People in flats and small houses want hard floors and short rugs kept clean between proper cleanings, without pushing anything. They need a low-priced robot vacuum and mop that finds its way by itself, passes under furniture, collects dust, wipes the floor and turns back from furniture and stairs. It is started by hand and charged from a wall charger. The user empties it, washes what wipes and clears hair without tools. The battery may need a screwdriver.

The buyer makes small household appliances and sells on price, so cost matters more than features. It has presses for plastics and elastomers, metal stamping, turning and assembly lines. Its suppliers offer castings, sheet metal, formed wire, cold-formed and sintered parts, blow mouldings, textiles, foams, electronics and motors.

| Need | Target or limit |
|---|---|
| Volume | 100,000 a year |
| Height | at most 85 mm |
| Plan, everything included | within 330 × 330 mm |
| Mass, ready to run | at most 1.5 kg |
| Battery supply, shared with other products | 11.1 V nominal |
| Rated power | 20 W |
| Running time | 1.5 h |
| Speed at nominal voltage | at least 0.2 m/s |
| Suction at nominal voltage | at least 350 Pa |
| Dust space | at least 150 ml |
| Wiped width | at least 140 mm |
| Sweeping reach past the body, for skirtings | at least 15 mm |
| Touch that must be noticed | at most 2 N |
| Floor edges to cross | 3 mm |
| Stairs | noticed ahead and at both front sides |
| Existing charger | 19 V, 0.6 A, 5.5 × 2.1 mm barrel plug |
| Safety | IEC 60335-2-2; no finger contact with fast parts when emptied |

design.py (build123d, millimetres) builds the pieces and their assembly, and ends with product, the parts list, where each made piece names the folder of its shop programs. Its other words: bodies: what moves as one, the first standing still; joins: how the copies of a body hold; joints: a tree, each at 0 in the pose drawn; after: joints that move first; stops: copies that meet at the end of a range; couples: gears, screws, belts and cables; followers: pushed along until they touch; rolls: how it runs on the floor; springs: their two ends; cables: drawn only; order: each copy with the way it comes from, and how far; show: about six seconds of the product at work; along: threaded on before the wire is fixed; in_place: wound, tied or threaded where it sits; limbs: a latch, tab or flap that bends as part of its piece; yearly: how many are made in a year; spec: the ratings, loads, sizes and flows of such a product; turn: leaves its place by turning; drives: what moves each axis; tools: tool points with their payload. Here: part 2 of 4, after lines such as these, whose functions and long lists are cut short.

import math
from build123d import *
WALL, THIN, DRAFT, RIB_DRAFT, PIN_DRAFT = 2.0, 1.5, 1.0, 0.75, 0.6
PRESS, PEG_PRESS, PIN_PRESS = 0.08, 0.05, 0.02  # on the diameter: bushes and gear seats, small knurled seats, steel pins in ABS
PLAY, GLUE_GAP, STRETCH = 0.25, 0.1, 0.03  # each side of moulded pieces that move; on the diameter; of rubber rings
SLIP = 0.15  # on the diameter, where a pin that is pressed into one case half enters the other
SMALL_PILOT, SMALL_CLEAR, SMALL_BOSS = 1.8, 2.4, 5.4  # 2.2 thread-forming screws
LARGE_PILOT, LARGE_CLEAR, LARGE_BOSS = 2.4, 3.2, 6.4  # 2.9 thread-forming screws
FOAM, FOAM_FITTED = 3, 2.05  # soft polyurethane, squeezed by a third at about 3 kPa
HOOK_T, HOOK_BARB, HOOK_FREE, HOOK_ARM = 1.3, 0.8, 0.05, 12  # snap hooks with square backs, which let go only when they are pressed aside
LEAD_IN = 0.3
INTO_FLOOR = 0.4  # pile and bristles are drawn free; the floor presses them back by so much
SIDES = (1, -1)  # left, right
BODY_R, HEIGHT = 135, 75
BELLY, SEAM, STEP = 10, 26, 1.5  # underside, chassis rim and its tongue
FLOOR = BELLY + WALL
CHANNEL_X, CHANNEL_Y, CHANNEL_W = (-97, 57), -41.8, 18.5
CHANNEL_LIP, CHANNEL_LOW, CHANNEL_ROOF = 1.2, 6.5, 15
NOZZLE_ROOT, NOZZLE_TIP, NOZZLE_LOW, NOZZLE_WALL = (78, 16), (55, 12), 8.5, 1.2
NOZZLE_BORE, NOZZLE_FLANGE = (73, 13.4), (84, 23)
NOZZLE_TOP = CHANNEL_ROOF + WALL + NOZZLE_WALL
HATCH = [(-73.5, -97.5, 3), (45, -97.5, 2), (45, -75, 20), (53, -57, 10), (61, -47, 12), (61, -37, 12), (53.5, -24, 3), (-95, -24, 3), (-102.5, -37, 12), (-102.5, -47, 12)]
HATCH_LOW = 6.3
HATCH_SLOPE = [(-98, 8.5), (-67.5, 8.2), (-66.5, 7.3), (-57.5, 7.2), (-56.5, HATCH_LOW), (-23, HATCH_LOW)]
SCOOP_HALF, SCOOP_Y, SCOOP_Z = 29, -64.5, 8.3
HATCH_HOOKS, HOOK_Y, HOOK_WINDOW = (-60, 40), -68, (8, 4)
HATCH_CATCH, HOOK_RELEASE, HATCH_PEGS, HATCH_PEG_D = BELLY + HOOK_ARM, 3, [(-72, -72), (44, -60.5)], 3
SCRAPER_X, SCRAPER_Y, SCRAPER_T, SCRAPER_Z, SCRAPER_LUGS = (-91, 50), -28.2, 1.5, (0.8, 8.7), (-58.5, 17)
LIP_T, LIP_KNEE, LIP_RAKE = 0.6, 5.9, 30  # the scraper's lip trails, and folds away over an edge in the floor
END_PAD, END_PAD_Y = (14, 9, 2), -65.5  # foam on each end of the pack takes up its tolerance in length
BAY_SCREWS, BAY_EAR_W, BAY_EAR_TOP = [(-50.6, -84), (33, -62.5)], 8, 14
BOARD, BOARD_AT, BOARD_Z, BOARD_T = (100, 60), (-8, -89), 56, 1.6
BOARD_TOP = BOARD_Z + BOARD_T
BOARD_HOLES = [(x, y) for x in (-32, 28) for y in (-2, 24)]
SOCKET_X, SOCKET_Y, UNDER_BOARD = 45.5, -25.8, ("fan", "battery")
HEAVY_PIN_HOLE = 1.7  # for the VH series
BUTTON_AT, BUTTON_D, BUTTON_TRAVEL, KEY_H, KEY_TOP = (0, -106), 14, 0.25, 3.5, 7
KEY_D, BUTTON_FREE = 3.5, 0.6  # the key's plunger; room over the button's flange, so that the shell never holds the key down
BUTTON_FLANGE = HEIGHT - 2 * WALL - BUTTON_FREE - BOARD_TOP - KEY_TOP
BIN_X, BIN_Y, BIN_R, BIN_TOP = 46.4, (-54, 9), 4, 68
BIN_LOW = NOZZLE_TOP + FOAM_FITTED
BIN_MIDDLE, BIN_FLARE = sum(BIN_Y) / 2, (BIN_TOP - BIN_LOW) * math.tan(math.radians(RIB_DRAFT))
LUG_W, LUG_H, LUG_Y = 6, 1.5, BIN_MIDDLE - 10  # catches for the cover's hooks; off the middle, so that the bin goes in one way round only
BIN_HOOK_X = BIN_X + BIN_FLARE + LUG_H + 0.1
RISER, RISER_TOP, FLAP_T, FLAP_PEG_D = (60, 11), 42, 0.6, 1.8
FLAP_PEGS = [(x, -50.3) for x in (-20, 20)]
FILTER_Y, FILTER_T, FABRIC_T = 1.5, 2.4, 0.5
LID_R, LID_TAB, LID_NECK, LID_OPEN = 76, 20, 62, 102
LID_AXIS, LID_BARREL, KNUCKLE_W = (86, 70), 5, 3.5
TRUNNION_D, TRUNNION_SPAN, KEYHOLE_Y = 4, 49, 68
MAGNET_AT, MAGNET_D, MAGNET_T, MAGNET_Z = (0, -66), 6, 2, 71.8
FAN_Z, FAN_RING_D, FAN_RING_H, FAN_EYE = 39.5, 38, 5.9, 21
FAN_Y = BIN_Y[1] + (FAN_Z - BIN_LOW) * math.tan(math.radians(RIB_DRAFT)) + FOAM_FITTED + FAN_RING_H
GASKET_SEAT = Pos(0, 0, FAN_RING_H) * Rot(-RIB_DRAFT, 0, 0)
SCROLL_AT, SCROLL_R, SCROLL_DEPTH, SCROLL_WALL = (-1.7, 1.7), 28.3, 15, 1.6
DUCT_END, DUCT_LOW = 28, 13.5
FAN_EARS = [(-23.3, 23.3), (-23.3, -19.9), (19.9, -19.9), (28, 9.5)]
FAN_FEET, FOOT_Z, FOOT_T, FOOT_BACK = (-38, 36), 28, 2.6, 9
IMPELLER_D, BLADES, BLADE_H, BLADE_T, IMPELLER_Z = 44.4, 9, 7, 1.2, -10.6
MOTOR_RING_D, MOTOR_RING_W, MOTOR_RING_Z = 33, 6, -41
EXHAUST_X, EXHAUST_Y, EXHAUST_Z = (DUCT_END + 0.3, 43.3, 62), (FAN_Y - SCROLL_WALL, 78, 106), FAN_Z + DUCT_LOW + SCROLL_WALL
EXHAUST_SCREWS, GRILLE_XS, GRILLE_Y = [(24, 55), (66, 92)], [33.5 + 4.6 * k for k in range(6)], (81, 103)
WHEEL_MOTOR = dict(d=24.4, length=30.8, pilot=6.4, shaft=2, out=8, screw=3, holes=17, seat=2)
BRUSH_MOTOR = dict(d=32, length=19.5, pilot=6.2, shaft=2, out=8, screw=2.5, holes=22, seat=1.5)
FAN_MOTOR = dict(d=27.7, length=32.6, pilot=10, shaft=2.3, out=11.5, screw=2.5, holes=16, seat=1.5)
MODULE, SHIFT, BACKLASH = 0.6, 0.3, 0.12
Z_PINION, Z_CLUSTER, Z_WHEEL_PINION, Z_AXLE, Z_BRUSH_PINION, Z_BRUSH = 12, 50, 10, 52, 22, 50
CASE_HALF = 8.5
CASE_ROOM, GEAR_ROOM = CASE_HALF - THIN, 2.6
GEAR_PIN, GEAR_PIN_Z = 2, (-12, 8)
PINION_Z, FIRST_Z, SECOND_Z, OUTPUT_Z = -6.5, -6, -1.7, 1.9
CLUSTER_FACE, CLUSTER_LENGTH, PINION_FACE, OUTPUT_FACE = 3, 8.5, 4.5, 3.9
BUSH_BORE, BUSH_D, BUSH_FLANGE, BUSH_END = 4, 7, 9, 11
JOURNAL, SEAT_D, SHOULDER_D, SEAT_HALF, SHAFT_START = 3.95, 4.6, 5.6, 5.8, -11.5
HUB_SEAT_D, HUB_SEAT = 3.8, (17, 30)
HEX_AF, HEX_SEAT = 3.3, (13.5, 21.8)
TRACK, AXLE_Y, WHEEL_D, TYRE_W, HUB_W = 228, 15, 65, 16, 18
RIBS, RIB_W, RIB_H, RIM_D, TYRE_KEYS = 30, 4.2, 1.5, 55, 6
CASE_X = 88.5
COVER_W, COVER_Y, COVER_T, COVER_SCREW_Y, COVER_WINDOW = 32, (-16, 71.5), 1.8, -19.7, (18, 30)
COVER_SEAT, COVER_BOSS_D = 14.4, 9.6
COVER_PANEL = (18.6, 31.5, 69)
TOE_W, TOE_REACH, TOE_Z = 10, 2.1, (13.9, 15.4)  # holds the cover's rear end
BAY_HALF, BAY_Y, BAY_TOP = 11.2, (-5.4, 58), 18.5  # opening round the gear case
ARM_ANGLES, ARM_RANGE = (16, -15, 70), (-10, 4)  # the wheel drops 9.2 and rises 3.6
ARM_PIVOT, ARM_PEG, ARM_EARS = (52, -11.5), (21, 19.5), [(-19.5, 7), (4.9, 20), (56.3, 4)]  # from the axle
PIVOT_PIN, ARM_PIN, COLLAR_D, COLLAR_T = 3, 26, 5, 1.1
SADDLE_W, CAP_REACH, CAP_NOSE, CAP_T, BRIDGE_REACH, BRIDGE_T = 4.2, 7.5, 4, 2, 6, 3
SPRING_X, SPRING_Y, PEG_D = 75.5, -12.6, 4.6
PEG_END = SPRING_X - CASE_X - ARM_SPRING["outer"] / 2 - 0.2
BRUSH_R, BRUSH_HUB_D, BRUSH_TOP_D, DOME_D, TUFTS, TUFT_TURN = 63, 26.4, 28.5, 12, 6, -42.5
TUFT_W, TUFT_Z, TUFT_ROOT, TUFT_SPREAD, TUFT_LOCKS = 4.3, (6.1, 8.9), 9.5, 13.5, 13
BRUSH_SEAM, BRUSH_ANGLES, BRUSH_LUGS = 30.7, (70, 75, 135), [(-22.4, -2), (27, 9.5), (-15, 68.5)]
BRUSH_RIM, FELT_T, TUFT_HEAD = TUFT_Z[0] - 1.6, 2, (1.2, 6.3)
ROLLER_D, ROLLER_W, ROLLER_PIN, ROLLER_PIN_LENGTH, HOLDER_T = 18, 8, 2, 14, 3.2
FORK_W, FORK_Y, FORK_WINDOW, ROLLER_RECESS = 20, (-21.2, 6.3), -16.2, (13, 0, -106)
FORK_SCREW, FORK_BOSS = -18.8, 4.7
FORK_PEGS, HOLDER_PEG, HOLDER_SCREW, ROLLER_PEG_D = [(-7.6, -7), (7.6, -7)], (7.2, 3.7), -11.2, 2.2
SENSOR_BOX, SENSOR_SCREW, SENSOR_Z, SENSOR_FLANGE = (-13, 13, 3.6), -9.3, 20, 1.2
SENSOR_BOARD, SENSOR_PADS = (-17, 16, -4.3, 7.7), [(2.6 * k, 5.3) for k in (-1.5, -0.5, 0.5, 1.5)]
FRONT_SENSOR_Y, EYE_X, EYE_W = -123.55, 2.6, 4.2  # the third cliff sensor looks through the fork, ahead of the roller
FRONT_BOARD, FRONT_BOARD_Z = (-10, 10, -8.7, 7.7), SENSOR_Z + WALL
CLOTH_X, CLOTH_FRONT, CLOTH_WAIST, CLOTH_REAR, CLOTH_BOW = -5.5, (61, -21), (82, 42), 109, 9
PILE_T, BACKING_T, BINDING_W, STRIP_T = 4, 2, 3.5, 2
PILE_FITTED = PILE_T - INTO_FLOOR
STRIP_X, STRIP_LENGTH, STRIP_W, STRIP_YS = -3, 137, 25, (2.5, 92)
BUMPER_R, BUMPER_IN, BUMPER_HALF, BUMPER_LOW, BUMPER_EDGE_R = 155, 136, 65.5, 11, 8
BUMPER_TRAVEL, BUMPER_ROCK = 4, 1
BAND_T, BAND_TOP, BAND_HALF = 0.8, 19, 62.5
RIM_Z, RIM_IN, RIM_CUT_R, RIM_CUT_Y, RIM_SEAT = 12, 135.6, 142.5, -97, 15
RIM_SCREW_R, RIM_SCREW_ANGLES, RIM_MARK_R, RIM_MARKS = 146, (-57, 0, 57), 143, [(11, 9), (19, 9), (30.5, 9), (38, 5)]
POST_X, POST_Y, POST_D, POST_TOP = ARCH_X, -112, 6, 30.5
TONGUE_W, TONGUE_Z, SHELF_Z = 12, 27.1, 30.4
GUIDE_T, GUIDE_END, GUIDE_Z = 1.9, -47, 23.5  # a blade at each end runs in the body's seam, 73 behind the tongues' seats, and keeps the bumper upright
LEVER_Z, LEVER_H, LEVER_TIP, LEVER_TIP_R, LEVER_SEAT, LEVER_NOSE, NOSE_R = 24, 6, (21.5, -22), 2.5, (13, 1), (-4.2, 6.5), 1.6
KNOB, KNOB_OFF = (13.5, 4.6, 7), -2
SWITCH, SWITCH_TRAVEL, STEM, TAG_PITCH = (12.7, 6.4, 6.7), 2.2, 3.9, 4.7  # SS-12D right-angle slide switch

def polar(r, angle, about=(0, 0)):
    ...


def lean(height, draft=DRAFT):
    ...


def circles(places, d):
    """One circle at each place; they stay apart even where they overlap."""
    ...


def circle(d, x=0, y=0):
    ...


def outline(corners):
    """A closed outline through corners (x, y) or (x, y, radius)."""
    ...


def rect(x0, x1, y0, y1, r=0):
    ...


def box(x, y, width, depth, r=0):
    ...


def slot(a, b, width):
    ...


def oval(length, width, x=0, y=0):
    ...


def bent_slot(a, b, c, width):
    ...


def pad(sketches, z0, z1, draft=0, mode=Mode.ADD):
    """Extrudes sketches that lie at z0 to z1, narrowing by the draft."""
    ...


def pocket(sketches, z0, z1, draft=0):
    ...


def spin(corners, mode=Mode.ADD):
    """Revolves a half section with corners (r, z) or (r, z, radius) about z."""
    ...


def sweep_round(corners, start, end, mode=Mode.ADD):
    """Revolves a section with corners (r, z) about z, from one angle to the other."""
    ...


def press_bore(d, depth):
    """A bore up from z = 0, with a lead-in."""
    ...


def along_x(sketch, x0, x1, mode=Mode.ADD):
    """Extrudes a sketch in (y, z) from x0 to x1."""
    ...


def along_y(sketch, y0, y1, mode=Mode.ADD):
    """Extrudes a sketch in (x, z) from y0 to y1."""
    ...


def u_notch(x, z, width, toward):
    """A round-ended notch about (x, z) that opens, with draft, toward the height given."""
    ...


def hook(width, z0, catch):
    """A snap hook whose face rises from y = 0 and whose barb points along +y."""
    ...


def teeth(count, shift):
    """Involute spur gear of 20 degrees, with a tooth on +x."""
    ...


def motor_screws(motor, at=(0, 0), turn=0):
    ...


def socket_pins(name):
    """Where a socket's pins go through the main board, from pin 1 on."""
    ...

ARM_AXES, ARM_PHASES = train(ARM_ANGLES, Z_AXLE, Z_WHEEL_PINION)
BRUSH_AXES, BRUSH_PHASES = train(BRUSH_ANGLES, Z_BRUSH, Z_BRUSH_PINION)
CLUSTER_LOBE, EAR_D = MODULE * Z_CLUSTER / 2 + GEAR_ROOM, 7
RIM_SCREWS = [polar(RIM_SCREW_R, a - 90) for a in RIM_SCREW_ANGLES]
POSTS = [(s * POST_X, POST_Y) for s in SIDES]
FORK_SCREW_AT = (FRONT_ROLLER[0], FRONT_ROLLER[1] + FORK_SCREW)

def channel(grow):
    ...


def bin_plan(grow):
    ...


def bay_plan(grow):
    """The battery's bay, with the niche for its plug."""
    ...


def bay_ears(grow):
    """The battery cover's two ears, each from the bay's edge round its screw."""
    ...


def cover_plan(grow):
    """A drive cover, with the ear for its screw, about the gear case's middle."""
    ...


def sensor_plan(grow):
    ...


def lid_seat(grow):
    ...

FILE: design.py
def make_lid():
    (y, z), under = LID_AXIS, HEIGHT - WALL
    with BuildPart() as knuckles:
        along_x(outline([(LID_R - 4, under), (y - LID_BARREL - 0.2, under), (y - LID_BARREL, z - LID_BARREL, LID_BARREL - 0.2), (y + LID_BARREL, z - LID_BARREL, LID_BARREL - 0.2), (y + LID_BARREL, HEIGHT, LID_BARREL), (LID_R - 4, HEIGHT)]), -LID_TAB, LID_TAB)
        with BuildPart(mode=Mode.SUBTRACT):
            along_x(outline([(y - 2 * LID_BARREL, z - 2 * LID_BARREL), (y + 2 * LID_BARREL, z - 2 * LID_BARREL), (y + 2 * LID_BARREL, z), (y + LID_BARREL - 1.6, z), (y + LID_BARREL - 1.65, under, 2.9), (y - 2 * LID_BARREL, under)]), -LID_TAB, LID_TAB)
            pad(box(0, y, 2 * (LID_TAB - KNUCKLE_W), 6 * LID_BARREL), z - LID_BARREL - 1, HEIGHT, DRAFT, Mode.INTERSECT)
        with BuildPart(mode=Mode.INTERSECT):
            for end in (HEIGHT + 1, z - LID_BARREL - 1):
                pad(box(0, y, 2 * LID_TAB, 8 * LID_BARREL), z, end, RIB_DRAFT)
        for s in SIDES:
            along_x(circle(TRUNNION_D - 0.1, y, z), s * (LID_TAB - 1), s * TRUNNION_SPAN / 2)
    with BuildPart() as lid:
        spin([(0, under), (LID_R, under), (LID_R - lean(WALL), HEIGHT, 0.6), (0, HEIGHT)])
        add(knuckles.part)
        pad(rect(0.5 - LID_TAB, LID_TAB - 0.5, LID_NECK, y - LID_BARREL + 2), under, under - 1, 5)
        pad([box(s * 38, BIN_MIDDLE, 1.2, 30) for s in SIDES], under, BIN_TOP + THIN, DRAFT)
        pad(circle(MAGNET_D + 3, *MAGNET_AT), under, MAGNET_Z)
        pocket(circle(MAGNET_D + GLUE_GAP, *MAGNET_AT), MAGNET_Z, MAGNET_Z + MAGNET_T)
    return lid.part


def pin_section():
    r, end, collar = PIVOT_PIN / 2, ARM_PIN / 2, -CASE_HALF - COLLAR_T
    return [(0, -end), (r - LEAD_IN, -end), (r, 0.4 - end), (r, collar), (COLLAR_D / 2, collar), (COLLAR_D / 2, -CASE_HALF), (r, -CASE_HALF), (r, end - 0.4), (r - LEAD_IN, end), (0, end)]


def make_arm_pin():
    """Knurled where it sits in the inner case, and pressed in up to its collar."""
    with BuildPart() as pin:
        spin(pin_section())
    return pin.part


def make_pivot_bridge():
    """Holds down the outer end of an arm's pin, which the wheel's load lifts; origin over the pin."""
    ends = [(0, s * BRIDGE_REACH) for s in SIDES]
    with BuildPart() as bridge:
        pad([box(0, 0, SADDLE_W, 2 * BRIDGE_REACH), *circles(ends, SMALL_BOSS - 0.4)], 0, BRIDGE_T, DRAFT)
        pocket(circles(ends, SMALL_CLEAR), 0, BRIDGE_T)
    return bridge.part


def make_pivot_cap():
    """Origin on the face that shuts the saddle, over the pin; the lip keeps it from turning."""
    with BuildPart() as cap:
        pad([rect(-SADDLE_W / 2, SADDLE_W / 2, -CAP_NOSE - THIN, CAP_REACH), circle(SMALL_BOSS - 0.4, 0, CAP_REACH)], 0, CAP_T)
        pad(rect(-SADDLE_W / 2, SADDLE_W / 2, -CAP_NOSE - THIN, -CAP_NOSE - 0.1), 0, -1.5)
        pocket(circle(SMALL_CLEAR, 0, CAP_REACH), 0, CAP_T)
    return cap.part


def make_button():
    """Clear, so that it also shows the indicator; origin on top of the key's plunger."""
    r, top, flange = BUTTON_D / 2, HEIGHT - BOARD_TOP - KEY_TOP, BUTTON_FLANGE
    with BuildPart() as button:
        spin([(0, top), (r - 0.1, top, 0.6), (r, flange), (r + 1.4, flange), (r + 1.4, flange - 1.2), (r - 1.3, flange - 1.2), (r - 1.4, top - 1.6), (0, top - 1.6)])
        pad(circle(KEY_D + 2.6), top - 1.6, -2, RIB_DRAFT)
        pocket(circle(KEY_D + GLUE_GAP), -2, 0)
        pocket(circle(KEY_D - 1.1), 0, top - 1.6, PIN_DRAFT)
    return button.part


def make_switch_knob():
    """Origin on its back; z points out of the tail."""
    with BuildPart() as knob:
        pad(box(0, 0, KNOB[0], KNOB[2], 1.5), 0, KNOB[1] - 2, DRAFT)
        pad(box(0, 0, KNOB[0] - 0.1, KNOB[2] - 0.1, 1.45), KNOB[1] - 2, KNOB[1], 25)
        pocket(box(-SWITCH_TRAVEL / 2 - KNOB_OFF, 0, STEM + GLUE_GAP / 2, STEM + GLUE_GAP / 2), 0, KNOB[1] - 1.6)
        pocket(box(-3.7, 0, 2.8, 3.6, 0.5), 0, KNOB[1] - 1.8)
    return knob.part


# Bumper
def bumper_plan(inset):
    """Bounds the bumper's ends and rounds their corners."""
    r, reach = 7 - inset, BUMPER_R - 6.4
    centre = polar(reach, BUMPER_HALF - 90 - math.degrees(math.asin(7 / reach)))
    end, corner, out = (polar(r, BUMPER_HALF + a, centre) for a in (0, -45, -90))
    inner, far = polar(-reach / 2, BUMPER_HALF - 90, end), polar(-BUMPER_R, BUMPER_HALF, out)
    flip = lambda p: (-p[0], p[1])
    with BuildSketch() as sketch:
        with BuildLine():
            ThreePointArc(end, corner, out)
            Polyline(out, far, flip(far), flip(out))
            ThreePointArc(flip(out), flip(corner), flip(end))
            Polyline(flip(end), flip(inner), inner, end)
        make_face()
    return sketch.face()


def shelf_plane():
    """The tops of the bumper's tongues and bosses, which fall toward the rear."""
    return Plane((0, -BUMPER_R, SHELF_Z), x_dir=(1, 0, 0), z_dir=(0, lean(1, RIB_DRAFT), 1))


def make_bumper():
    r, top = BUMPER_R - lean(HEIGHT - BUMPER_LOW), HEIGHT - 1
    pad_y, pad_x = POST_Y + LEVER_TIP[1] - LEVER_TIP_R, POST_X + LEVER_TIP[0]
    with BuildPart() as room:
        spin([(0, BUMPER_LOW), (BUMPER_R - WALL, BUMPER_LOW), (r - WALL, top - WALL + 0.1, BUMPER_EDGE_R - WALL), (BUMPER_IN - 1, HEIGHT - WALL + 0.05), (0, HEIGHT - WALL + 0.05)])
        with BuildPart(mode=Mode.INTERSECT):
            pad(bumper_plan(WALL), BUMPER_LOW, HEIGHT, DRAFT)
            spin([(0, BUMPER_LOW), (RIM_CUT_R + 1.5, BUMPER_LOW), (RIM_CUT_R + 0.4, HEIGHT), (0, HEIGHT)])
    with BuildPart() as fittings:
        pad(circles(RIM_SCREWS, SMALL_BOSS + 0.2), SHELF_Z, RIM_SEAT, RIB_DRAFT)
        pad([rect(x - 0.8, x + 0.8, -BUMPER_R, y) for x, y in RIM_SCREWS], SHELF_Z, RIM_SEAT + 2, RIB_DRAFT)
        pad([slot((x, y), (x, GUIDE_END), GUIDE_T) for x, y in RIM_SCREWS[::2]], SHELF_Z, GUIDE_Z, RIB_DRAFT)
        face = pad_y + lean(SHELF_Z - LEVER_Z, RIB_DRAFT)
        pad([rect(s * (pad_x - 5), s * (pad_x + 13), face - 1.9, face) for s in SIDES] + [rect(s * (pad_x - 5), s * (pad_x - 3.4), -BUMPER_R, face - 1) for s in SIDES], SHELF_Z, LEVER_Z - 4, RIB_DRAFT)
        pad([slot((x, -BUMPER_R), (x, y), TONGUE_W) for x, y in POSTS], SHELF_Z, TONGUE_Z, DRAFT)
        pocket([slot((x, y - BUMPER_TRAVEL + 0.6), (x, y - 0.6), POST_D + 1.2) for x, y in POSTS], TONGUE_Z, SHELF_Z)
        pocket(circles(RIM_SCREWS, SMALL_PILOT), RIM_SEAT, SHELF_Z, PIN_DRAFT)
        pad(circle(2 * (BUMPER_R - 1.2)), BUMPER_LOW, HEIGHT, mode=Mode.INTERSECT)
        split(bisect_by=shelf_plane(), keep=Keep.BOTTOM)
    with BuildPart() as bumper:
        spin([(BUMPER_IN, BUMPER_LOW), (BUMPER_R, BUMPER_LOW), (r, top, BUMPER_EDGE_R), (BUMPER_IN, HEIGHT)])
        pad(bumper_plan(0), BUMPER_LOW, HEIGHT + 1, DRAFT, Mode.INTERSECT)
        edge = BUMPER_R + BAND_T
        sweep_round([(BUMPER_R - 1, BUMPER_LOW), (edge, BUMPER_LOW), (edge - lean(BAND_TOP - BUMPER_LOW), BAND_TOP), (BUMPER_R - 1, BAND_TOP + 1)], -90 - BAND_HALF, BAND_HALF - 90)
        add(room.part, mode=Mode.SUBTRACT)
        add(fittings.part)
    return bumper.part


def make_bumper_rim():
    r, top = BUMPER_R - WALL - 0.25, RIM_Z + WALL
    with BuildPart() as relief:
        pad(circle(2 * RIM_CUT_R), BELLY, RIM_SEAT)
        pad(rect(-BUMPER_R, BUMPER_R, RIM_CUT_Y, 0), BELLY, RIM_SEAT, mode=Mode.INTERSECT)
    with BuildPart() as rim:
        spin([(RIM_IN, RIM_Z), (r - 2.2, RIM_Z), (r - 1.3, BUMPER_LOW - 0.4), (r - 0.1, BUMPER_LOW - 0.4), (r, top), (RIM_IN, top)])
        pad(bumper_plan(WALL + 0.3), top, BELLY, DRAFT, Mode.INTERSECT)
        add(relief.part, mode=Mode.SUBTRACT)
        pad(circles(RIM_SCREWS, 6.8), top, RIM_SEAT)
        pocket(circles(RIM_SCREWS, 4.8), RIM_Z, RIM_Z + 1.4)
        pocket(circles(RIM_SCREWS, SMALL_CLEAR), RIM_Z, RIM_SEAT)
        pocket([circle(d, *polar(RIM_MARK_R, s * a - 90)) for a, d in RIM_MARKS for s in SIDES], RIM_Z, RIM_Z + 0.7)
        pocket(box(0, -RIM_IN - 1.7, 15, 1), RIM_Z, RIM_Z + 0.6)
    return rim.part


def make_bumper_lever():
    """The same above and below its middle, so that it is turned over for the other side."""
    (sx, sy), half = LEVER_SEAT, LEVER_H / 2
    with BuildPart() as lever:
        for end in (half, -half):
            pad([circle(POST_D + 3.6), slot((0, 0), LEVER_TIP, 2.8), circle(2 * LEVER_TIP_R, *LEVER_TIP), rect(0, sx + 3, sy - 2.6, sy, 0.5), slot((0, 0), LEVER_NOSE, 2 * NOSE_R)], 0, end, DRAFT)
            pocket(circle(POST_D + 0.45), end, 0, DRAFT)
        along_y(circle(3.4, sx, 0), sy - 1, sy + 2.5)
        pocket(circle(2, *LEVER_TIP), -half, half)
    return lever.part


# Hatch, nozzle, scraper
def make_hatch():
    with BuildPart() as hatch:
        pad(outline(HATCH), BELLY, HATCH_LOW, 3)
        along_x(outline([*HATCH_SLOPE, (HATCH_SLOPE[-1][0], 0), (HATCH_SLOPE[0][0], 0)]), -BODY_R, BODY_R, Mode.SUBTRACT)
        pocket(outline([(-SCOOP_HALF - 2, CHANNEL_Y - 6), (-SCOOP_HALF - 1, -58, 6), (-17, SCOOP_Y - 1, 18), (17, SCOOP_Y - 1, 18), (SCOOP_HALF + 1, -58, 6), (SCOOP_HALF + 2, CHANNEL_Y - 6)]), HATCH_LOW - 0.3, SCOOP_Z, 35)
        pocket(channel(CHANNEL_LIP + 0.3), HATCH_LOW, BELLY, DRAFT)
        pad([outline([(x - 2, SCRAPER_Y + 1.3), (x + 2, SCRAPER_Y + 1.3), (x + 0.7, SCRAPER_Y + 3.6), (x - 0.7, SCRAPER_Y + 3.6)]) for x in SCRAPER_LUGS], HATCH_LOW, HATCH_LOW - 0.6)
        pocket(rect(SCRAPER_X[0] - 0.1, SCRAPER_X[1] + 0.1, SCRAPER_Y - 0.4 * SCRAPER_T, SCRAPER_Y + 0.4 * SCRAPER_T), HATCH_LOW, SCRAPER_Z[1])
        pocket([box(x, HOOK_Y + HOOK_WINDOW[1] / 2, *HOOK_WINDOW) for x in HATCH_HOOKS], HATCH_LOW, BELLY)
        for x, y in HATCH_PEGS:  # they keep the hooks on their catches
            add(Pos(x, y) * spin([(0, BELLY), (HATCH_PEG_D / 2, BELLY), (HATCH_PEG_D / 2 - 0.03, FLOOR), (HATCH_PEG_D / 2 - 0.6, FLOOR + 1), (0, FLOOR + 1)], Mode.PRIVATE))
        add([Pos(x, HOOK_Y) * hook(HOOK_WINDOW[0] - 1, BELLY, HATCH_CATCH) for x in HATCH_HOOKS])
    return hatch.part

def make_battery_cover():
    """Lies flush in the bay's mouth, under the hatch, and carries the pack."""
    with BuildPart() as cover:
        pad(bay_plan(-PLAY), BELLY, FLOOR, DRAFT)
        pad(bay_ears(0), BELLY, BAY_EAR_TOP, DRAFT)
        pocket(circles(BAY_SCREWS, 4.8), BELLY, FLOOR, DRAFT)
        pocket(circles(BAY_SCREWS, SMALL_CLEAR), BELLY, BAY_EAR_TOP)
    return cover.part


def lip_face(height):
    """Where the front of the scraper's lip lies at this height."""
    return SCRAPER_T / 2 - lean(LIP_KNEE - height, LIP_RAKE)


def make_scraper():
    """y is its height over the floor, and z points forward. Its ends rise to let the bristles by."""
    (x0, x1), (low, top), half, lip = SCRAPER_X, SCRAPER_Z, SCRAPER_T / 2, LIP_T / math.cos(math.radians(LIP_RAKE))
    with BuildPart() as scraper:
        along_x(outline([(top, half), (LIP_KNEE, half), (low, lip_face(low)), (low, lip_face(low) - lip), (LIP_KNEE, half - lip), (HATCH_LOW, -half), (top, -half)]), x0, x1)
        pad(outline([(x0, top), (x0, low + 4), (x0 + 8, low), (x1 - 10, low), (x1 - 4, low + 3.6), (x1, low + 4), (x1, top)]), -top, top, mode=Mode.INTERSECT)
    return scraper.part


def make_inlet_nozzle():
    def funnel(low, top, tip, root):
        return [Pos(0, 0, low + (top - low) * k / 4) * oval(*[a + (b - a) * k / 4 for a, b in zip(tip, root)]) for k in range(5)]

    with BuildPart() as nozzle:
        loft(funnel(NOZZLE_LOW, CHANNEL_ROOF, NOZZLE_TIP, NOZZLE_ROOT), ruled=True)
        pad(oval(*NOZZLE_ROOT), CHANNEL_ROOF, CHANNEL_ROOF + WALL)
        pad(oval(*NOZZLE_FLANGE), CHANNEL_ROOF + WALL, NOZZLE_TOP)
        throat = [size - 2 * NOZZLE_WALL for size in NOZZLE_TIP]
        loft(funnel(NOZZLE_LOW + NOZZLE_WALL, CHANNEL_ROOF + 0.5, throat, NOZZLE_BORE), ruled=True, mode=Mode.SUBTRACT)
        pocket(oval(*throat), NOZZLE_LOW, NOZZLE_LOW + NOZZLE_WALL)
        pocket(oval(*NOZZLE_BORE), CHANNEL_ROOF + 0.5, NOZZLE_TOP)
    return nozzle.part


def make_inlet_gasket():
    with BuildPart() as gasket:
        pad(oval(*NOZZLE_FLANGE), 0, FOAM)
        pocket(oval(*NOZZLE_BORE), 0, FOAM)
    return gasket.part


# Dust bin
def bin_half_width(z):
    return BIN_X - THIN + lean(z - BIN_LOW, RIB_DRAFT)


def make_bin():
    floor = BIN_LOW + THIN
    guides = (FILTER_Y - FABRIC_T - 2.2, FILTER_Y + FILTER_T)
    with BuildPart() as dust_bin:
        pad(bin_plan(BIN_FLARE), BIN_TOP, BIN_LOW, RIB_DRAFT)
        chamfer(dust_bin.edges().group_by(Axis.Z)[0], 1)
        pad([rect(s * (BIN_X - 0.4), s * (BIN_HOOK_X - 0.1), LUG_Y - LUG_W / 2, LUG_Y + LUG_W / 2) for s in SIDES], BIN_TOP, BIN_TOP - HOOK_ARM, RIB_DRAFT)
        pocket(bin_plan(BIN_FLARE - THIN), BIN_TOP, floor, RIB_DRAFT)
        # Riser from the inlet, with two pegs for the flap
        pad([oval(RISER[0] + 2.8, RISER[1] + 2.8, 0, CHANNEL_Y), *[box(x, y, 3, 5.8) for x, y in FLAP_PEGS]], floor, RISER_TOP, RIB_DRAFT)
        pad(circles(FLAP_PEGS, FLAP_PEG_D), RISER_TOP, RISER_TOP + FLAP_T + THIN)
        pocket(oval(*RISER, 0, CHANNEL_Y), BIN_LOW, RISER_TOP, RIB_DRAFT)
        # Guides for the filter, and the outlet behind it
        pad([rect(s * (BIN_X - 5), s * (BIN_X - 0.2), y, y + 2.2) for s in SIDES for y in guides], floor, BIN_TOP - 4, RIB_DRAFT)
        along_y(circle(FAN_EYE + 5, 0, FAN_Z), BIN_Y[1] - 2 * THIN, BIN_Y[1] + 2, Mode.SUBTRACT)
    return dust_bin.part


def bin_hook_windows():
    return [box(s * (BIN_HOOK_X - LUG_H / 2), LUG_Y, LUG_H, LUG_W + 1) for s in SIDES]


def make_bin_cover():
    top, grips = BIN_TOP + THIN, [(0, BIN_MIDDLE + s * 10) for s in SIDES]
    with BuildPart() as cover:
        pad(bin_plan(BIN_FLARE), BIN_TOP, top)
        pad(bin_plan(BIN_FLARE - THIN), BIN_TOP, BIN_TOP - 3, RIB_DRAFT)
        pocket(bin_plan(BIN_FLARE - THIN - 1.2), BIN_TOP - 3, BIN_TOP, RIB_DRAFT)
        pad([box(*at, 31, 16, 5.5) for at in grips], BIN_TOP, top - 8.5, 3)
        pocket([box(*at, 28, 13, 4) for at in grips], top, top - 7, 3)
        # A hook on each side, on an ear with a window over its barb
        pad([rect(s * BIN_X, s * (BIN_HOOK_X + 1.8), LUG_Y - 7.5, LUG_Y + 7.5) for s in SIDES], BIN_TOP, top)
        pocket(bin_hook_windows(), BIN_TOP, top)
        add([Pos(s * BIN_HOOK_X, LUG_Y, BIN_TOP) * Rot(0, 0, s * 90) * Rot(0, 180, 0) * hook(LUG_W, 0, HOOK_ARM) for s in SIDES])
    return cover.part


def filter_plan(inset):
    """In (x, height); it follows the bin's taper, and its top corners clear the cover's lip."""
    low, step, top = BIN_LOW + THIN + inset, BIN_TOP - 3.2, BIN_TOP - inset
    side = [(bin_half_width(low) - 0.15 - inset, low), (bin_half_width(step) - 0.15 - inset, step - inset), (bin_half_width(step) - 1.7 - inset, step - inset), (bin_half_width(step) - 1.7 - inset, top)]
    return outline(side + [(-x, z) for x, z in side[::-1]])


def make_filter_frame():
    low, middle, top = BIN_LOW + THIN + 3, (BIN_LOW + BIN_TOP) / 2 + 1, BIN_TOP - 3
    with BuildPart() as frame:
        pad(filter_plan(0), 0, FILTER_T)
        pocket([rect(x - 12.5, x + 12.5, *zs, 1.5) for x in (-27, 0, 27) for zs in ((low, middle - 1), (middle + 1, top))], 0, FILTER_T)
    return frame.part


def make_filter_fabric():
    """A little larger than its frame, so that its edge seals against the bin."""
    with BuildPart() as fabric:
        pad(filter_plan(-0.22), 0, FABRIC_T)
    return fabric.part


def make_inlet_flap():
    with BuildPart() as flap:
        pad(rect(-RISER[0] / 2 - 1.5, RISER[0] / 2 + 1.5, FLAP_PEGS[0][1] - 2.2, CHANNEL_Y + RISER[1] / 2 + 1.5, 2), 0, FLAP_T)
        pocket(circles(FLAP_PEGS, FLAP_PEG_D), 0, FLAP_T)
    return flap.part


def make_flap_clamp():
    """Welded onto the two pegs, over the flap's root."""
    (x0, y), (x1, _) = FLAP_PEGS
    with BuildPart() as clamp:
        pad(rect(x0 - 6, x1 + 6, y - 2.2, y + 1.5, 1), 0, THIN)
        pocket(circles(FLAP_PEGS, FLAP_PEG_D), 0, THIN)
    return clamp.part


# Fan: x to the left, y up, z toward the bin, origin on the axis at the case's seam
def scroll_plan(inset):
    (x, y), r = SCROLL_AT, SCROLL_R - inset
    low, end = DUCT_LOW + inset, DUCT_END + 4 * inset
    with BuildSketch() as sketch:
        with BuildLine():
            tongue = (x + math.sqrt(r * r - (low - y) ** 2), low)
            ThreePointArc((x, y + r), (x - r, y), tongue)
            Polyline(tongue, (end, low), (end, y + r), (x, y + r))
        make_face()
    return sketch.face()


def make_fan_scroll():
    foot_y, spread = FOOT_Z - FAN_Z, lean(FOOT_BACK, RIB_DRAFT)
    with BuildPart() as scroll:
        pad(scroll_plan(0), 0, -SCROLL_DEPTH, DRAFT)
        pad(circles(FAN_EARS, SMALL_BOSS + 0.6), 0, -9, DRAFT)
        pad([rect(math.copysign(20, x), x + math.copysign(4.5, x), foot_y - spread, foot_y + FOOT_T + spread) for x in FAN_FEET], 0, 1 - SCROLL_DEPTH, RIB_DRAFT)
        pocket(scroll_plan(SCROLL_WALL), 0, SCROLL_WALL - SCROLL_DEPTH, DRAFT)
        for x in FAN_FEET:
            along_y(u_notch(x, -FOOT_BACK, LARGE_CLEAR, -SCROLL_DEPTH), foot_y - 1, foot_y + FOOT_T + 1, Mode.SUBTRACT)
        pocket(circles(FAN_EARS, SMALL_PILOT), 0, -9, PIN_DRAFT)
        pocket(circle(FAN_MOTOR["holes"] + 6), FAN_MOTOR["seat"] - SCROLL_DEPTH, SCROLL_WALL - SCROLL_DEPTH)
        pocket([circle(FAN_MOTOR["pilot"] + 0.1), *circles(motor_screws(FAN_MOTOR), FAN_MOTOR["screw"] + 0.3)], -SCROLL_DEPTH, 0)
    return scroll.part


def make_fan_cover():
    """The gasket's seat leans as the bin's wall does; a cross keeps fingers out of the eye when the bin is out."""
    with BuildPart() as cover:
        pad([scroll_plan(0), *circles(FAN_EARS, SMALL_BOSS + 0.6)], 0, SCROLL_WALL)
        pad(circle(FAN_RING_D + 0.2), SCROLL_WALL, FAN_RING_H + 1, DRAFT)
        pad(circle(2 * (SCROLL_R - SCROLL_WALL) - 0.2, *SCROLL_AT), 0, -0.6)
        pocket(circle(FAN_RING_D - 3), -0.6, FAN_RING_H - SCROLL_WALL, DRAFT)
        pocket([circle(FAN_EYE), *circles(FAN_EARS, SMALL_CLEAR)], 0, FAN_RING_H + 1)
        pad([box(0, 0, FAN_EYE + 1, 1.4), box(0, 0, 1.4, FAN_EYE + 1)], FAN_RING_H - SCROLL_WALL, FAN_RING_H + 1)
        split(bisect_by=Plane(GASKET_SEAT), keep=Keep.BOTTOM)
    return cover.part


def make_impeller():
    """It is pressed on until the shaft's end meets the floor of its bore."""
    tip, disc, depth = IMPELLER_D / 2 - BLADE_T / 2, 1.4, FAN_MOTOR["out"] - SCROLL_DEPTH - IMPELLER_Z
    with BuildPart() as impeller:
        spin([(0, 0), (IMPELLER_D / 2 + 0.8, 0), (IMPELLER_D / 2 + 0.8, disc), (3.4, disc, 1.5), (2.8, depth + 1.3, 1), (0, depth + 1.3)])
        pad([bent_slot(polar(11.5, a), polar(16.5, a + 26), polar(tip, a + 45), BLADE_T) for a in (360 * k / BLADES for k in range(BLADES))], disc, disc + BLADE_H, RIB_DRAFT)
        press_bore(FAN_MOTOR["shaft"] - PEG_PRESS, depth)
    return impeller.part


def make_impeller_shroud():
    """Origin on the face that is welded to the blades; its lip centres it on their tips."""
    r, eye = IMPELLER_D / 2, FAN_EYE / 2 + 0.8
    with BuildPart() as shroud:
        spin([(eye, 0, 1), (r - 0.03, 0), (r - 0.02, -0.8), (r + 1, -0.8), (r + 0.96, 1.1), (eye + 1.3, 1.1, 0.5), (eye + 1.1, 5.7), (eye - 0.1, 5.7)])
    return shroud.part


def exhaust_plan(inset):
    (x0, x1, x2), (y0, y1, y2), r = EXHAUST_X, EXHAUST_Y, 4 - inset
    return outline([(x0 + inset, y0 + inset), (x1 - inset, y0 + inset, 10 - inset), (x1 - inset, y1 + inset, 2 + inset), (x2 - inset, y1 + inset, r), (x2 - inset, y2 - inset, r), (x0 + inset, y2 - inset, r)])


def make_exhaust_duct():
    """A trough under the top shell, which is its roof."""
    low, top, wall = EXHAUST_Z - THIN, HEIGHT - WALL - 0.1, 1.7
    with BuildPart() as duct:
        pad(exhaust_plan(0), low, top, RIB_DRAFT)
        pad([slot(at, (sum(EXHAUST_X[:2]) / 2, at[1]), 7) for at in EXHAUST_SCREWS], low, EXHAUST_Z)
        pocket(exhaust_plan(wall - lean(top - low, RIB_DRAFT)), top, EXHAUST_Z, RIB_DRAFT)
        pocket(lid_seat(WALL + 0.2), top - WALL, top)
        pocket(rect(DUCT_END - 1, DUCT_END + 4, FAN_Y + 0.2, FAN_Y + SCROLL_DEPTH - SCROLL_WALL + 0.3), top, EXHAUST_Z, RIB_DRAFT)
        pocket(circles(EXHAUST_SCREWS, SMALL_CLEAR), low, EXHAUST_Z)
    return duct.part


def ring(outer, bore, height):
    with BuildPart() as part:
        pad(circle(outer), 0, height)
        pocket(circle(bore), 0, height)
    return part.part


def make_fan_gasket():
    return ring(FAN_RING_D - 1, FAN_EYE + 5, FOAM)


def make_motor_ring():
    return ring(MOTOR_RING_D, FAN_MOTOR["d"] * (1 - STRETCH), MOTOR_RING_W)


def make_felt_washer():
    return ring(BUSH_D + 3.2, JOURNAL - 0.35, FELT_T)


def make_battery_pad():
    with BuildPart() as foam:
        pad(box(0, 0, 50, 14, 2), 0, FOAM)
    return foam.part


def make_battery_end_pad():
    with BuildPart() as foam:
        pad(box(0, 0, *END_PAD[:2], 2), 0, END_PAD[2])
    return foam.part


# Gear cases, gears and shafts
def case_half(axes, output_teeth, motor, way, motor_side, turn):
    """Half a lobed gear case, from the seam at z = 0 toward `way`, with its bush seat and pin bosses."""
    radii = [MODULE * output_teeth / 2 + GEAR_ROOM, CLUSTER_LOBE, CLUSTER_LOBE, motor["holes"] / 2 + motor["screw"] + WALL]
    pad([circle(2 * r, *at) for r, at in zip(radii, axes)], 0, way * CASE_HALF, DRAFT)
    pocket([circle(2 * (r - THIN), *at) for r, at in zip(radii, axes)], 0, way * CASE_ROOM, DRAFT)
    pad(circle(BUSH_D + 3.4), way * CASE_HALF, way * BUSH_END, DRAFT)
    pin_end = -GEAR_PIN_Z[0] if motor_side else GEAR_PIN_Z[1] + 0.1
    pad(circles(axes[1:3], 5), way * CASE_HALF, way * (pin_end + 1.4), DRAFT)
    spacers = [(axes[1], -SECOND_Z), (axes[2], -FIRST_Z)] if motor_side else [(axes[2], FIRST_Z + CLUSTER_LENGTH)]
    for spacer, reach in spacers:
        pad(circle(5, *spacer), way * CASE_ROOM, way * (reach + 0.2), DRAFT)
    pocket(circle(BUSH_D - PRESS), 0, way * BUSH_END)
    pocket(circle(BUSH_D + 0.6), way * CASE_ROOM, way * (CASE_ROOM + 1.2), 17)
    pocket(circles(axes[1:3], GEAR_PIN + (-PIN_PRESS if motor_side else SLIP)), 0, way * pin_end)
    if motor_side:
        pocket(circles(axes[1:3], GEAR_PIN + 0.25), 0, way * (pin_end - 2.9), PIN_DRAFT)
        if motor["seat"] > THIN:
            pad(circles(motor_screws(motor, axes[3], turn), 5.8), way * CASE_ROOM, way * (CASE_HALF - motor["seat"]))
        pocket([circle(motor["pilot"] + 0.1, *axes[3]), *circles(motor_screws(motor, axes[3], turn), motor["screw"] + 0.3)], 0, way * CASE_HALF)


def arm_half(way):
    motor_side = way < 0
    with BuildPart() as half:
        pad(circles([*ARM_EARS, ARM_PIVOT], EAR_D), 0, way * CASE_HALF, DRAFT)
        case_half(ARM_AXES, Z_AXLE, WHEEL_MOTOR, way, motor_side, ARM_ANGLES[2] + 90)
        if not motor_side:
            pad(circle(EAR_D - 1, *ARM_PIVOT), CASE_HALF, CASE_HALF + COLLAR_T, 2)
        pocket(circle(PIVOT_PIN + (-PIN_PRESS if motor_side else SLIP), *ARM_PIVOT), 0, way * BUSH_END)
        pocket(circle(PIVOT_PIN + 0.5, *ARM_PIVOT), 0, way * (CASE_HALF - 3), DRAFT)
        if motor_side:
            pocket(circle(PIVOT_PIN + 2 * LEAD_IN, *ARM_PIVOT), -CASE_HALF, 0.6 - CASE_HALF, 30)
            pad(circles(ARM_EARS, 4.25), 0, 1, 2)
            pad(circle(PEG_D + 0.1, *ARM_PEG), -CASE_HALF, PEG_END, RIB_DRAFT)
            pocket(circles(ARM_EARS, SMALL_PILOT), 1, -CASE_HALF, PIN_DRAFT)
            pocket(circle(SMALL_PILOT, *ARM_PEG), PEG_END, -CASE_HALF, PIN_DRAFT)
        else:
            pocket(circles(ARM_EARS, 4.35), 0, 1.2, 2)
            pocket(circles(ARM_EARS, SMALL_CLEAR + 0.2), 0, CASE_HALF, PIN_DRAFT)
            pocket(circles(ARM_EARS, 4.6), CASE_HALF, CASE_HALF - WALL, DRAFT)
    return half.part


def mirrored(shape):
    with BuildPart() as part:
        add(mirror(shape, Plane.XY, mode=Mode.PRIVATE))
    return part.part


def make_left_inner_case():
    return arm_half(-1)


def make_left_outer_case():
    return arm_half(1)


def make_right_inner_case():
    return mirrored(arm_half(-1))


def make_right_outer_case():
    return mirrored(arm_half(1))


def brush_half(way):
    with BuildPart() as half:
        pad([slot(lug, min(BRUSH_AXES, key=lambda at: math.dist(at, lug)), 7.5) for lug in BRUSH_LUGS], 0, way * THIN)
        case_half(BRUSH_AXES, Z_BRUSH, BRUSH_MOTOR, way, way > 0, BRUSH_ANGLES[2] + 90)
        pocket(circles(BRUSH_LUGS, LARGE_CLEAR), 0, way * THIN)
    return half.part


def make_brush_case_top():
    return brush_half(1)


def make_brush_case_base():
    return brush_half(-1)


def motor_pinion(count, face, motor):
    """It is pressed on until the shaft's end meets the floor of its bore."""
    depth = motor["out"] - CASE_HALF - PINION_Z
    with BuildPart() as gear:
        pad(teeth(count, SHIFT), 0, face)
        pad(circle(4.4), face, depth + 1.2, DRAFT)
        press_bore(motor["shaft"] - PEG_PRESS, depth)
    return gear.part


def make_wheel_pinion():
    return motor_pinion(Z_WHEEL_PINION, PINION_FACE, WHEEL_MOTOR)


def make_brush_pinion():
    return motor_pinion(Z_BRUSH_PINION, PINION_FACE - 0.7, BRUSH_MOTOR)


def make_cluster_gear():
    """Its flat back runs on a spacer of the case, which leaves room round it for the gate's vestige."""
    top = CLUSTER_FACE
    with BuildPart() as gear:
        pad(teeth(Z_CLUSTER, -SHIFT), 0, top)
        spin([(5.5, top), (5.8, top - 1.2), (12.2, top - 1.2), (12.5, top)], Mode.SUBTRACT)
        pad(teeth(Z_PINION, SHIFT), top, CLUSTER_LENGTH)
        pocket(circle(GEAR_PIN + 0.2), 0, CLUSTER_LENGTH)
    return gear.part


def output_gear(count):
    """It is pressed on up to the shaft's shoulder."""
    rim = MODULE * count / 2 - 2.8
    with BuildPart() as gear:
        pad(teeth(count, -SHIFT), 0, OUTPUT_FACE)
        spin([(4.4, OUTPUT_FACE), (4.8, 2), (rim - 0.4, 2), (rim, OUTPUT_FACE)], Mode.SUBTRACT)
        press_bore(SEAT_D - PRESS, OUTPUT_FACE)
    return gear.part


def make_axle_gear():
    return output_gear(Z_AXLE)


def make_brush_gear():
    return output_gear(Z_BRUSH)


def shaft_section(end_d, end):
    """Half section (r, z): journal, shoulder, knurled gear seat, journal, then the end that drives."""
    journal, shoulder, seat, r = JOURNAL / 2, SHOULDER_D / 2, SEAT_D / 2, end_d / 2
    return [(0, SHAFT_START), (journal - 0.3, SHAFT_START), (journal, SHAFT_START + 0.4), (journal, -SEAT_HALF - 0.1), (shoulder, 0.5 - SEAT_HALF), (shoulder, OUTPUT_Z), (seat, OUTPUT_Z),
            (seat, SEAT_HALF - 0.2), (journal, SEAT_HALF + 0.1), (journal, end[0] - 0.3), (r, end[0]), (r, end[1] - 0.6), (r - 0.4, end[1]), (0, end[1])]


def make_axle():
    with BuildPart() as axle:
        spin(shaft_section(HUB_SEAT_D, HUB_SEAT))
    return axle.part


def hexagon(across):
    return outline([polar(across / math.sqrt(3), 60 * k) for k in range(6)])


def make_brush_shaft():
    with BuildPart() as shaft:
        spin(shaft_section(HUB_SEAT_D, HEX_SEAT))
        with BuildPart(mode=Mode.SUBTRACT):
            pad(circle(SEAT_D), *HEX_SEAT)
            pocket(hexagon(HEX_AF), *HEX_SEAT)
    return shaft.part


# Wheels: z points outboard, origin in the middle of the tread
def tyre_keys(width):
    return [Rot(0, 0, 360 * k / TYRE_KEYS) * box(RIM_D / 2, 0, 2.6 + width - 3, width) for k in range(TYRE_KEYS)]


def make_wheel_hub():
    r, half, tyre = RIM_D / 2, HUB_W / 2, TYRE_W / 2
    taper, offset_z = lean(HUB_W - 1, RIB_DRAFT), TRACK / 2 - CASE_X
    with BuildPart() as hub:
        spin([(0, half), (r - 3, half), (r + 1.6, half - 0.1), (r + 1.6, tyre), (r, tyre), (r - taper, -half), (r - taper - 1.4, -half), (r - taper - 1.7, half - 1.8), (4.4, half - 1.8), (4.1, -half - 2), (0, -half - 2)])
        pad([Rot(0, 0, 360 * k / TYRE_KEYS + 30) * rect(3.5, r - 1.2, -0.7, 0.7) for k in range(TYRE_KEYS)], half - 1, -3, RIB_DRAFT)
        pad(tyre_keys(3), tyre, -tyre, RIB_DRAFT)
        mouth, end, seat = HUB_SEAT[0] - offset_z, HUB_SEAT[1] - offset_z, (HUB_SEAT_D - PEG_PRESS) / 2
        spin([(0, -half - 2), (JOURNAL / 2 + 0.5, -half - 2), (JOURNAL / 2 + 0.06, -half - 1.5), (JOURNAL / 2 + 0.02, mouth), (seat + 0.05, end - 7.5), (seat, end - 7), (seat, end), (seat - 0.4, end), (seat - 0.5, half - 1.8), (0, half - 1.8)], Mode.SUBTRACT)
    return hub.part


def make_tyre():
    r, half = WHEEL_D / 2, TYRE_W / 2
    crown, rib = math.degrees(RIB_W / 2 / r), 360 / RIBS
    with BuildSketch() as tread:
        with BuildLine():
            for a in (rib * k - 90 for k in range(RIBS)):
                ThreePointArc(polar(r, a - crown), polar(r, a), polar(r, a + crown))
                Polyline(polar(r, a + crown), polar(r - RIB_H, a + crown + 0.7), polar(r - RIB_H, a + rib - crown - 0.7), polar(r, a + rib - crown))
        make_face()
    with BuildPart() as tyre:
        for end in (half, -half):
            pad(tread.face(), 0, end, RIB_DRAFT)
        pocket(circle(RIM_D * (1 - STRETCH)), half, -half, RIB_DRAFT)
        pocket(tyre_keys(3.1), half, -half, RIB_DRAFT)
    return tyre.part


def make_drive_cover():
    """The same on both sides; x is from the gear case's middle. Its toe hooks over the chassis, and a screw holds its front."""
    top, window_x, rear = BELLY + COVER_T, BAY_HALF + 1.3, COVER_Y[1]
    with BuildSketch() as bow:
        with BuildLine():
            ThreePointArc((AXLE_Y - 11, BELLY), (AXLE_Y, BELLY - 2), (AXLE_Y + 11, BELLY))
            Line((AXLE_Y + 11, BELLY), (AXLE_Y - 11, BELLY))
        make_face()
    with BuildPart() as guards:
        pad([box(s * (window_x + k * 2.3), AXLE_Y, 1.2, 24) for s in SIDES for k in SIDES], BELLY, BELLY - 3, 2)
        along_x(bow.face(), -COVER_W, COVER_W, Mode.INTERSECT)
    with BuildPart() as toe:
        along_x(outline([(rear - COVER_T, top), (rear, top), (rear, TOE_Z[0]), (rear + TOE_REACH - 0.6, TOE_Z[0]), (rear + TOE_REACH, TOE_Z[0] + 0.5), (rear + TOE_REACH, TOE_Z[1]), (rear - COVER_T + 0.1, TOE_Z[1])]), -TOE_W, TOE_W)
        pad(box(0, rear, TOE_W, 3 * TOE_REACH), top, TOE_Z[1], DRAFT, Mode.INTERSECT)
    with BuildPart() as cover:
        pad(cover_plan(0), top, BELLY, DRAFT)
        pad(circle(COVER_BOSS_D, 0, COVER_SCREW_Y), top, COVER_SEAT, DRAFT)
        add(guards.part)
        half = COVER_WINDOW[1] / 2
        along_x(outline([(AXLE_Y - half, BELLY), (AXLE_Y + half, BELLY), (AXLE_Y + half, BELLY + 0.5), (AXLE_Y + half + 1.8, top), (AXLE_Y - half - 1.8, top), (AXLE_Y - half, BELLY + 0.5)]), -COVER_WINDOW[0] / 2, COVER_WINDOW[0] / 2, Mode.SUBTRACT)
        pocket([box(s * window_x, AXLE_Y, 3, 8, 0.6) for s in SIDES], BELLY, top)
        pocket(rect(-COVER_PANEL[0] / 2, COVER_PANEL[0] / 2, *COVER_PANEL[1:], 1), BELLY, BELLY + 0.15)
        add(toe.part)
        pocket(circle(6.8, 0, COVER_SCREW_Y), BELLY, COVER_SEAT - COVER_T)
        pocket(circle(LARGE_CLEAR, 0, COVER_SCREW_Y), BELLY, COVER_SEAT)
    return cover.part


# Side brush: origin on its axis at the floor
def make_brush_hub():
    r, dome_r, (low, top) = BRUSH_HUB_D / 2, DOME_D / 2, TUFT_Z
    face, inside, crown = BRUSH_RIM + 1, BRUSH_RIM + 2.3, BRUSH_RIM - 1.2
    with BuildPart() as hub:
        spin([(dome_r + 0.5, face), (8, face), (8.6, BRUSH_RIM), (r - 0.1, BRUSH_RIM, 1.4), (r, top), (TUFT_ROOT, top), (TUFT_ROOT - 0.1, inside), (0, inside), (0, face)])
        with BuildSketch(Plane.XZ):
            with BuildLine():
                TangentArc((0, crown), (dome_r, face), tangent=(1, 0))
                Polyline((dome_r, face), (0, face), (0, crown))
            make_face()
        revolve(axis=Axis.Z)
        spin([(0, crown + 1.8), (2.5, crown + 2.1), (5, inside), (0, inside)], Mode.SUBTRACT)
        notch = [rect(TUFT_ROOT, r + 1, -TUFT_W / 2 + PRESS / 2, TUFT_W / 2 - PRESS / 2), box(TUFT_ROOT + TUFT_HEAD[0] / 2 - 0.5, 0, TUFT_HEAD[0] + 1.05, TUFT_HEAD[1] + 0.2)]
        pocket([Rot(0, 0, 360 * k / TUFTS) * part for k in range(TUFTS) for part in notch], top, low)
    return hub.part


def make_brush_socket():
    """The hub's top half, welded on over the tufts; its hexagon slides onto the shaft, and a magnet under it holds on to the shaft's end."""
    top, neck = TUFT_Z[1], BRUSH_SEAM - BUSH_END - FELT_T - 0.2
    with BuildPart() as socket:
        spin([(0, top), (TUFT_ROOT - 1.4, top), (TUFT_ROOT - 1.35, top - 1.2), (TUFT_ROOT - 0.15, top - 1.2), (TUFT_ROOT - 0.1, top), (BRUSH_TOP_D / 2, top), (BRUSH_TOP_D / 2 - 0.05, top + 1.6), (4.1, top + 1.6, 1), (3.9, neck), (0, neck)])
        pad(circle(MAGNET_D + 2.6), top, top - MAGNET_T + 0.2)
        pocket(circle(MAGNET_D + GLUE_GAP), top, top - MAGNET_T)
        pocket(hexagon(HEX_AF + 0.04), top, neck)
        pocket(circle(JOURNAL + 0.4), neck, BRUSH_SEAM - HEX_SEAT[0] - 0.3)
    return socket.part


def make_tuft():
    """A bundle of nylon bristles along +x, which fans out, falls to the floor and parts into locks; its root is fused into a head."""
    (low, top), start, half = TUFT_Z, BRUSH_HUB_D / 2, TUFT_W / 2
    apex = (start - half / lean(1, TUFT_SPREAD), 0)
    reach, step, fan = BRUSH_R - apex[0], 2 * TUFT_SPREAD / TUFT_LOCKS, []
    for k in range(TUFT_LOCKS):
        angle, tip = step * k - TUFT_SPREAD, reach - k * 2 % 3 * 0.8
        fan += [polar(tip, angle + 0.18 * step, apex), polar(tip, angle + 0.82 * step, apex), polar(reach - 16 - k * 3 % 5 * 4, angle + step, apex)]
    with BuildPart() as tuft:
        pad(outline([(TUFT_ROOT, -half), (start, -half), *fan[:-1], (start, half), (TUFT_ROOT, half)]), -1, top)
        pad(box(TUFT_ROOT + TUFT_HEAD[0] / 2, 0, *TUFT_HEAD), low, top)
        along_y(outline([(TUFT_ROOT, low), (start, low), (BRUSH_R, -INTO_FLOOR), (BRUSH_R, 1.2 - INTO_FLOOR), (start, top), (TUFT_ROOT, top)]), -BRUSH_R, BRUSH_R, Mode.INTERSECT)
    return tuft.part


# Rollers and cliff sensors
def make_roller():
    r, half = ROLLER_D / 2, ROLLER_W / 2
    with BuildPart() as roller:
        with BuildSketch(Plane.XZ):
            with BuildLine():
                ThreePointArc((r - 1.4, -half + 0.3), (r, 0), (r - 1.4, half - 0.3))
                side = [(r - 2.6, half - 0.3), (r - 2.9, 1), (2.8, 1), (2.5, half), (ROLLER_PIN / 2 + 0.1, half)]
                Polyline((r - 1.4, half - 0.3), *side, *[(x, -z) for x, z in side[::-1]], (r - 1.4, -half + 0.3))
            make_face()
        revolve(axis=Axis.Z)
    return roller.part


def pin_seat():
    """The slot in which a holder presses the roller's pin against the chassis."""
    along_x(u_notch(0, ROLLER_D / 2 + 0.02, ROLLER_PIN + 0.04, BELLY + 0.5), -ROLLER_PIN_LENGTH / 2 - 0.15, ROLLER_PIN_LENGTH / 2 + 0.15, Mode.SUBTRACT)


def make_roller_fork():
    (front, rear), gap, under = FORK_Y, ROLLER_W / 2 + 0.4, BELLY - WALL
    with BuildPart() as cheeks:
        pad([rect(s * gap, s * (gap + 3.9), front + 1.5, rear - 0.3, 1) for s in SIDES], under, under - 3, 4)
        along_x(outline([(front, under), (front, under - 1), (-6, under - 3, 12), (rear, under - 3, 3), (rear, under + 1), (front + 1, under + 1)]), -FORK_W, FORK_W, Mode.INTERSECT)
    with BuildPart() as fork:
        pad(rect(-FORK_W / 2, FORK_W / 2, front, rear, 1.2), BELLY, under)
        add(cheeks.part)
        pad(rect(-gap - 1, gap + 1, front + 1.6, front + 4.4), under, under - 1.1, 4)
        pad(circles(FORK_PEGS, ROLLER_PEG_D), BELLY, BELLY + 3)
        pad(circle(FORK_BOSS, 0, FORK_SCREW), BELLY, SENSOR_Z, RIB_DRAFT)
        pocket(circle(SMALL_PILOT, 0, FORK_SCREW), SENSOR_Z, BELLY, PIN_DRAFT)
        pocket(rect(-gap, gap, FORK_WINDOW, rear + 1), under, BELLY)
        pin_seat()
    return fork.part

def make_roller_holder():
    gap, long, low = ROLLER_W / 2 + 0.4, ROLLER_D / 2 + 0.8, BELLY - HOLDER_T
    side = [(gap + 1.4, -long - 1.4, 3), (gap + 1.4, -7.5), (9.4, -4.5, 2), (9.4, 4.5, 2), (gap + 1.4, 7.5), (gap + 1.4, long + 1.4, 3)]
    ear = [(-gap - 1.4, long + 1.4, 3), (-gap - 1.4, 7.5), (HOLDER_SCREW - 3.6, 3, 2), (HOLDER_SCREW - 3.6, -3, 2), (-gap - 1.4, -7.5), (-gap - 1.4, -long - 1.4, 3)]  # under the cloth
    with BuildPart() as holder:
        pad(outline(side + ear), BELLY, low, 3)
        pad(circle(ROLLER_PEG_D, *HOLDER_PEG), BELLY, BELLY + 4)
        pocket(circle(4.6, HOLDER_SCREW, 0), low, low + WALL, DRAFT)
        pocket(circle(SMALL_CLEAR, HOLDER_SCREW, 0), low, BELLY)
        pocket(box(0, 0, 2 * gap, 2 * long, 1.8), BELLY, low, DRAFT)
        pocket([outline([(5.6, k * 1.7), (8.1, k * 1.7), (8.1, k * 3.6), (5.6, k * 5.7)]) for k in SIDES], low, low + 1.9, DRAFT)
        pocket(rect(5.6, 8.1, -0.5, 0.5), low, low + 0.5)
        pin_seat()
    return holder.part


def make_sensor_housing():
    """Origin under the receiver; x runs toward the emitter. A wall keeps the emitter's light from the receiver."""
    (_, x1, half), top = SENSOR_BOX, BELLY + SENSOR_FLANGE
    with BuildPart() as housing:
        pad(sensor_plan(0), BELLY, top)
        pad([rect(-5.7, x1, -half, half, 1.5), circle(SMALL_BOSS, SENSOR_SCREW, 0), rect(SENSOR_SCREW, -5, -0.8, 0.8)], top, SENSOR_Z, RIB_DRAFT)
        pad([box(x, 0, 1, 7) for x in (-6.8, -9)] + [rect(-12.6, -11.6, -3.5, 1), outline([(-13.5, 1), (-10.7, 1), (-12.1, 3.6)])], BELLY, BELLY - 0.8)
        pocket([rect(-4.5, 4.8, 1.2 - half, half - 1.2, 0.4), rect(6.6, x1 - 1.2, 1.2 - half, half - 1.2, 1)], BELLY, SENSOR_Z, RIB_DRAFT)
        pocket([rect(-5, 5.2, -3.3, 3.3, 0.4), outline([(6.2, -3.3), (x1 - 0.3, -3.3, 2), (x1 - 0.3, 3.3, 2), (6.2, 3.3)])], BELLY, BELLY + 0.3)
        pocket(circle(SMALL_PILOT, SENSOR_SCREW, 0), SENSOR_Z, top + 0.3, PIN_DRAFT)
    return housing.part


def make_sensor_board():
    with BuildPart() as board:
        pad(rect(*SENSOR_BOARD, 2), 0, BOARD_T)
        pocket(circle(SMALL_CLEAR, SENSOR_SCREW, 0), 0, BOARD_T)
    return board.part


def make_front_sensor_board():
    """Origin between emitter and receiver."""
    with BuildPart() as board:
        pad(rect(*FRONT_BOARD, 2), 0, BOARD_T)
        pocket(circle(SMALL_CLEAR, 0, FORK_SCREW_AT[1] - FRONT_SENSOR_Y), 0, BOARD_T)
    return board.part


def make_main_board():
    with BuildPart() as board:
        pad(box(0, 0, *BOARD, 2), 0, BOARD_T)
        pocket(circles(BOARD_HOLES, LARGE_CLEAR), 0, BOARD_T)
        pocket(circles([pin for name in UNDER_BOARD for pin in socket_pins(name)], HEAVY_PIN_HOLE), 0, BOARD_T)
    return board.part


# Mop cloth
def cloth_plan(inset):
    """T-shaped, with a bowed rear edge."""
    (narrow, front), (wide, waist) = CLOTH_FRONT, CLOTH_WAIST
    side = [(wide - inset, CLOTH_REAR - inset), (wide - inset, waist + inset), (narrow - inset, waist + inset), (narrow - inset, front + inset)]
    with BuildSketch() as sketch:
        with BuildLine():
            Polyline(*side, *[(-x, y) for x, y in side[::-1]])
            ThreePointArc((-side[0][0], side[0][1]), (0, CLOTH_REAR + CLOTH_BOW - inset), side[0])
        make_face()
        for (x, y), r in zip(side, (7 - inset, 8 - inset, 6 + inset, 4.5 - inset)):
            fillet([sketch.vertices().sort_by_distance((s * x, y, 0))[0] for s in SIDES], r)
    return sketch.face()


def make_cloth_pile():
    with BuildPart() as pile:
        pad(cloth_plan(BINDING_W), 0, PILE_T)
    return pile.part


def make_cloth_backing():
    with BuildPart() as backing:
        pad(cloth_plan(0.6), 0, BACKING_T)
    return backing.part


def make_cloth_binding():
    with BuildPart() as binding:
        pad(cloth_plan(0), 1.2, PILE_T + BACKING_T + 0.6)
        fillet(binding.edges().group_by(Axis.Z)[0], 1.8)
        pocket(cloth_plan(BINDING_W), 0, BELLY)
        pocket(cloth_plan(0.6), PILE_T, PILE_T + BACKING_T)
    return binding.part


def strip(length, thickness):
    with BuildPart() as tape:
        pad(box(0, 0, length, STRIP_W), 0, thickness)
    return tape.part


def make_hook_strip():
    return strip(STRIP_LENGTH, STRIP_T)


def make_loop_strip():
    return strip(2 * (CLOTH_FRONT[0] - BINDING_W - 1), BELLY - STRIP_T - PILE_FITTED - BACKING_T)
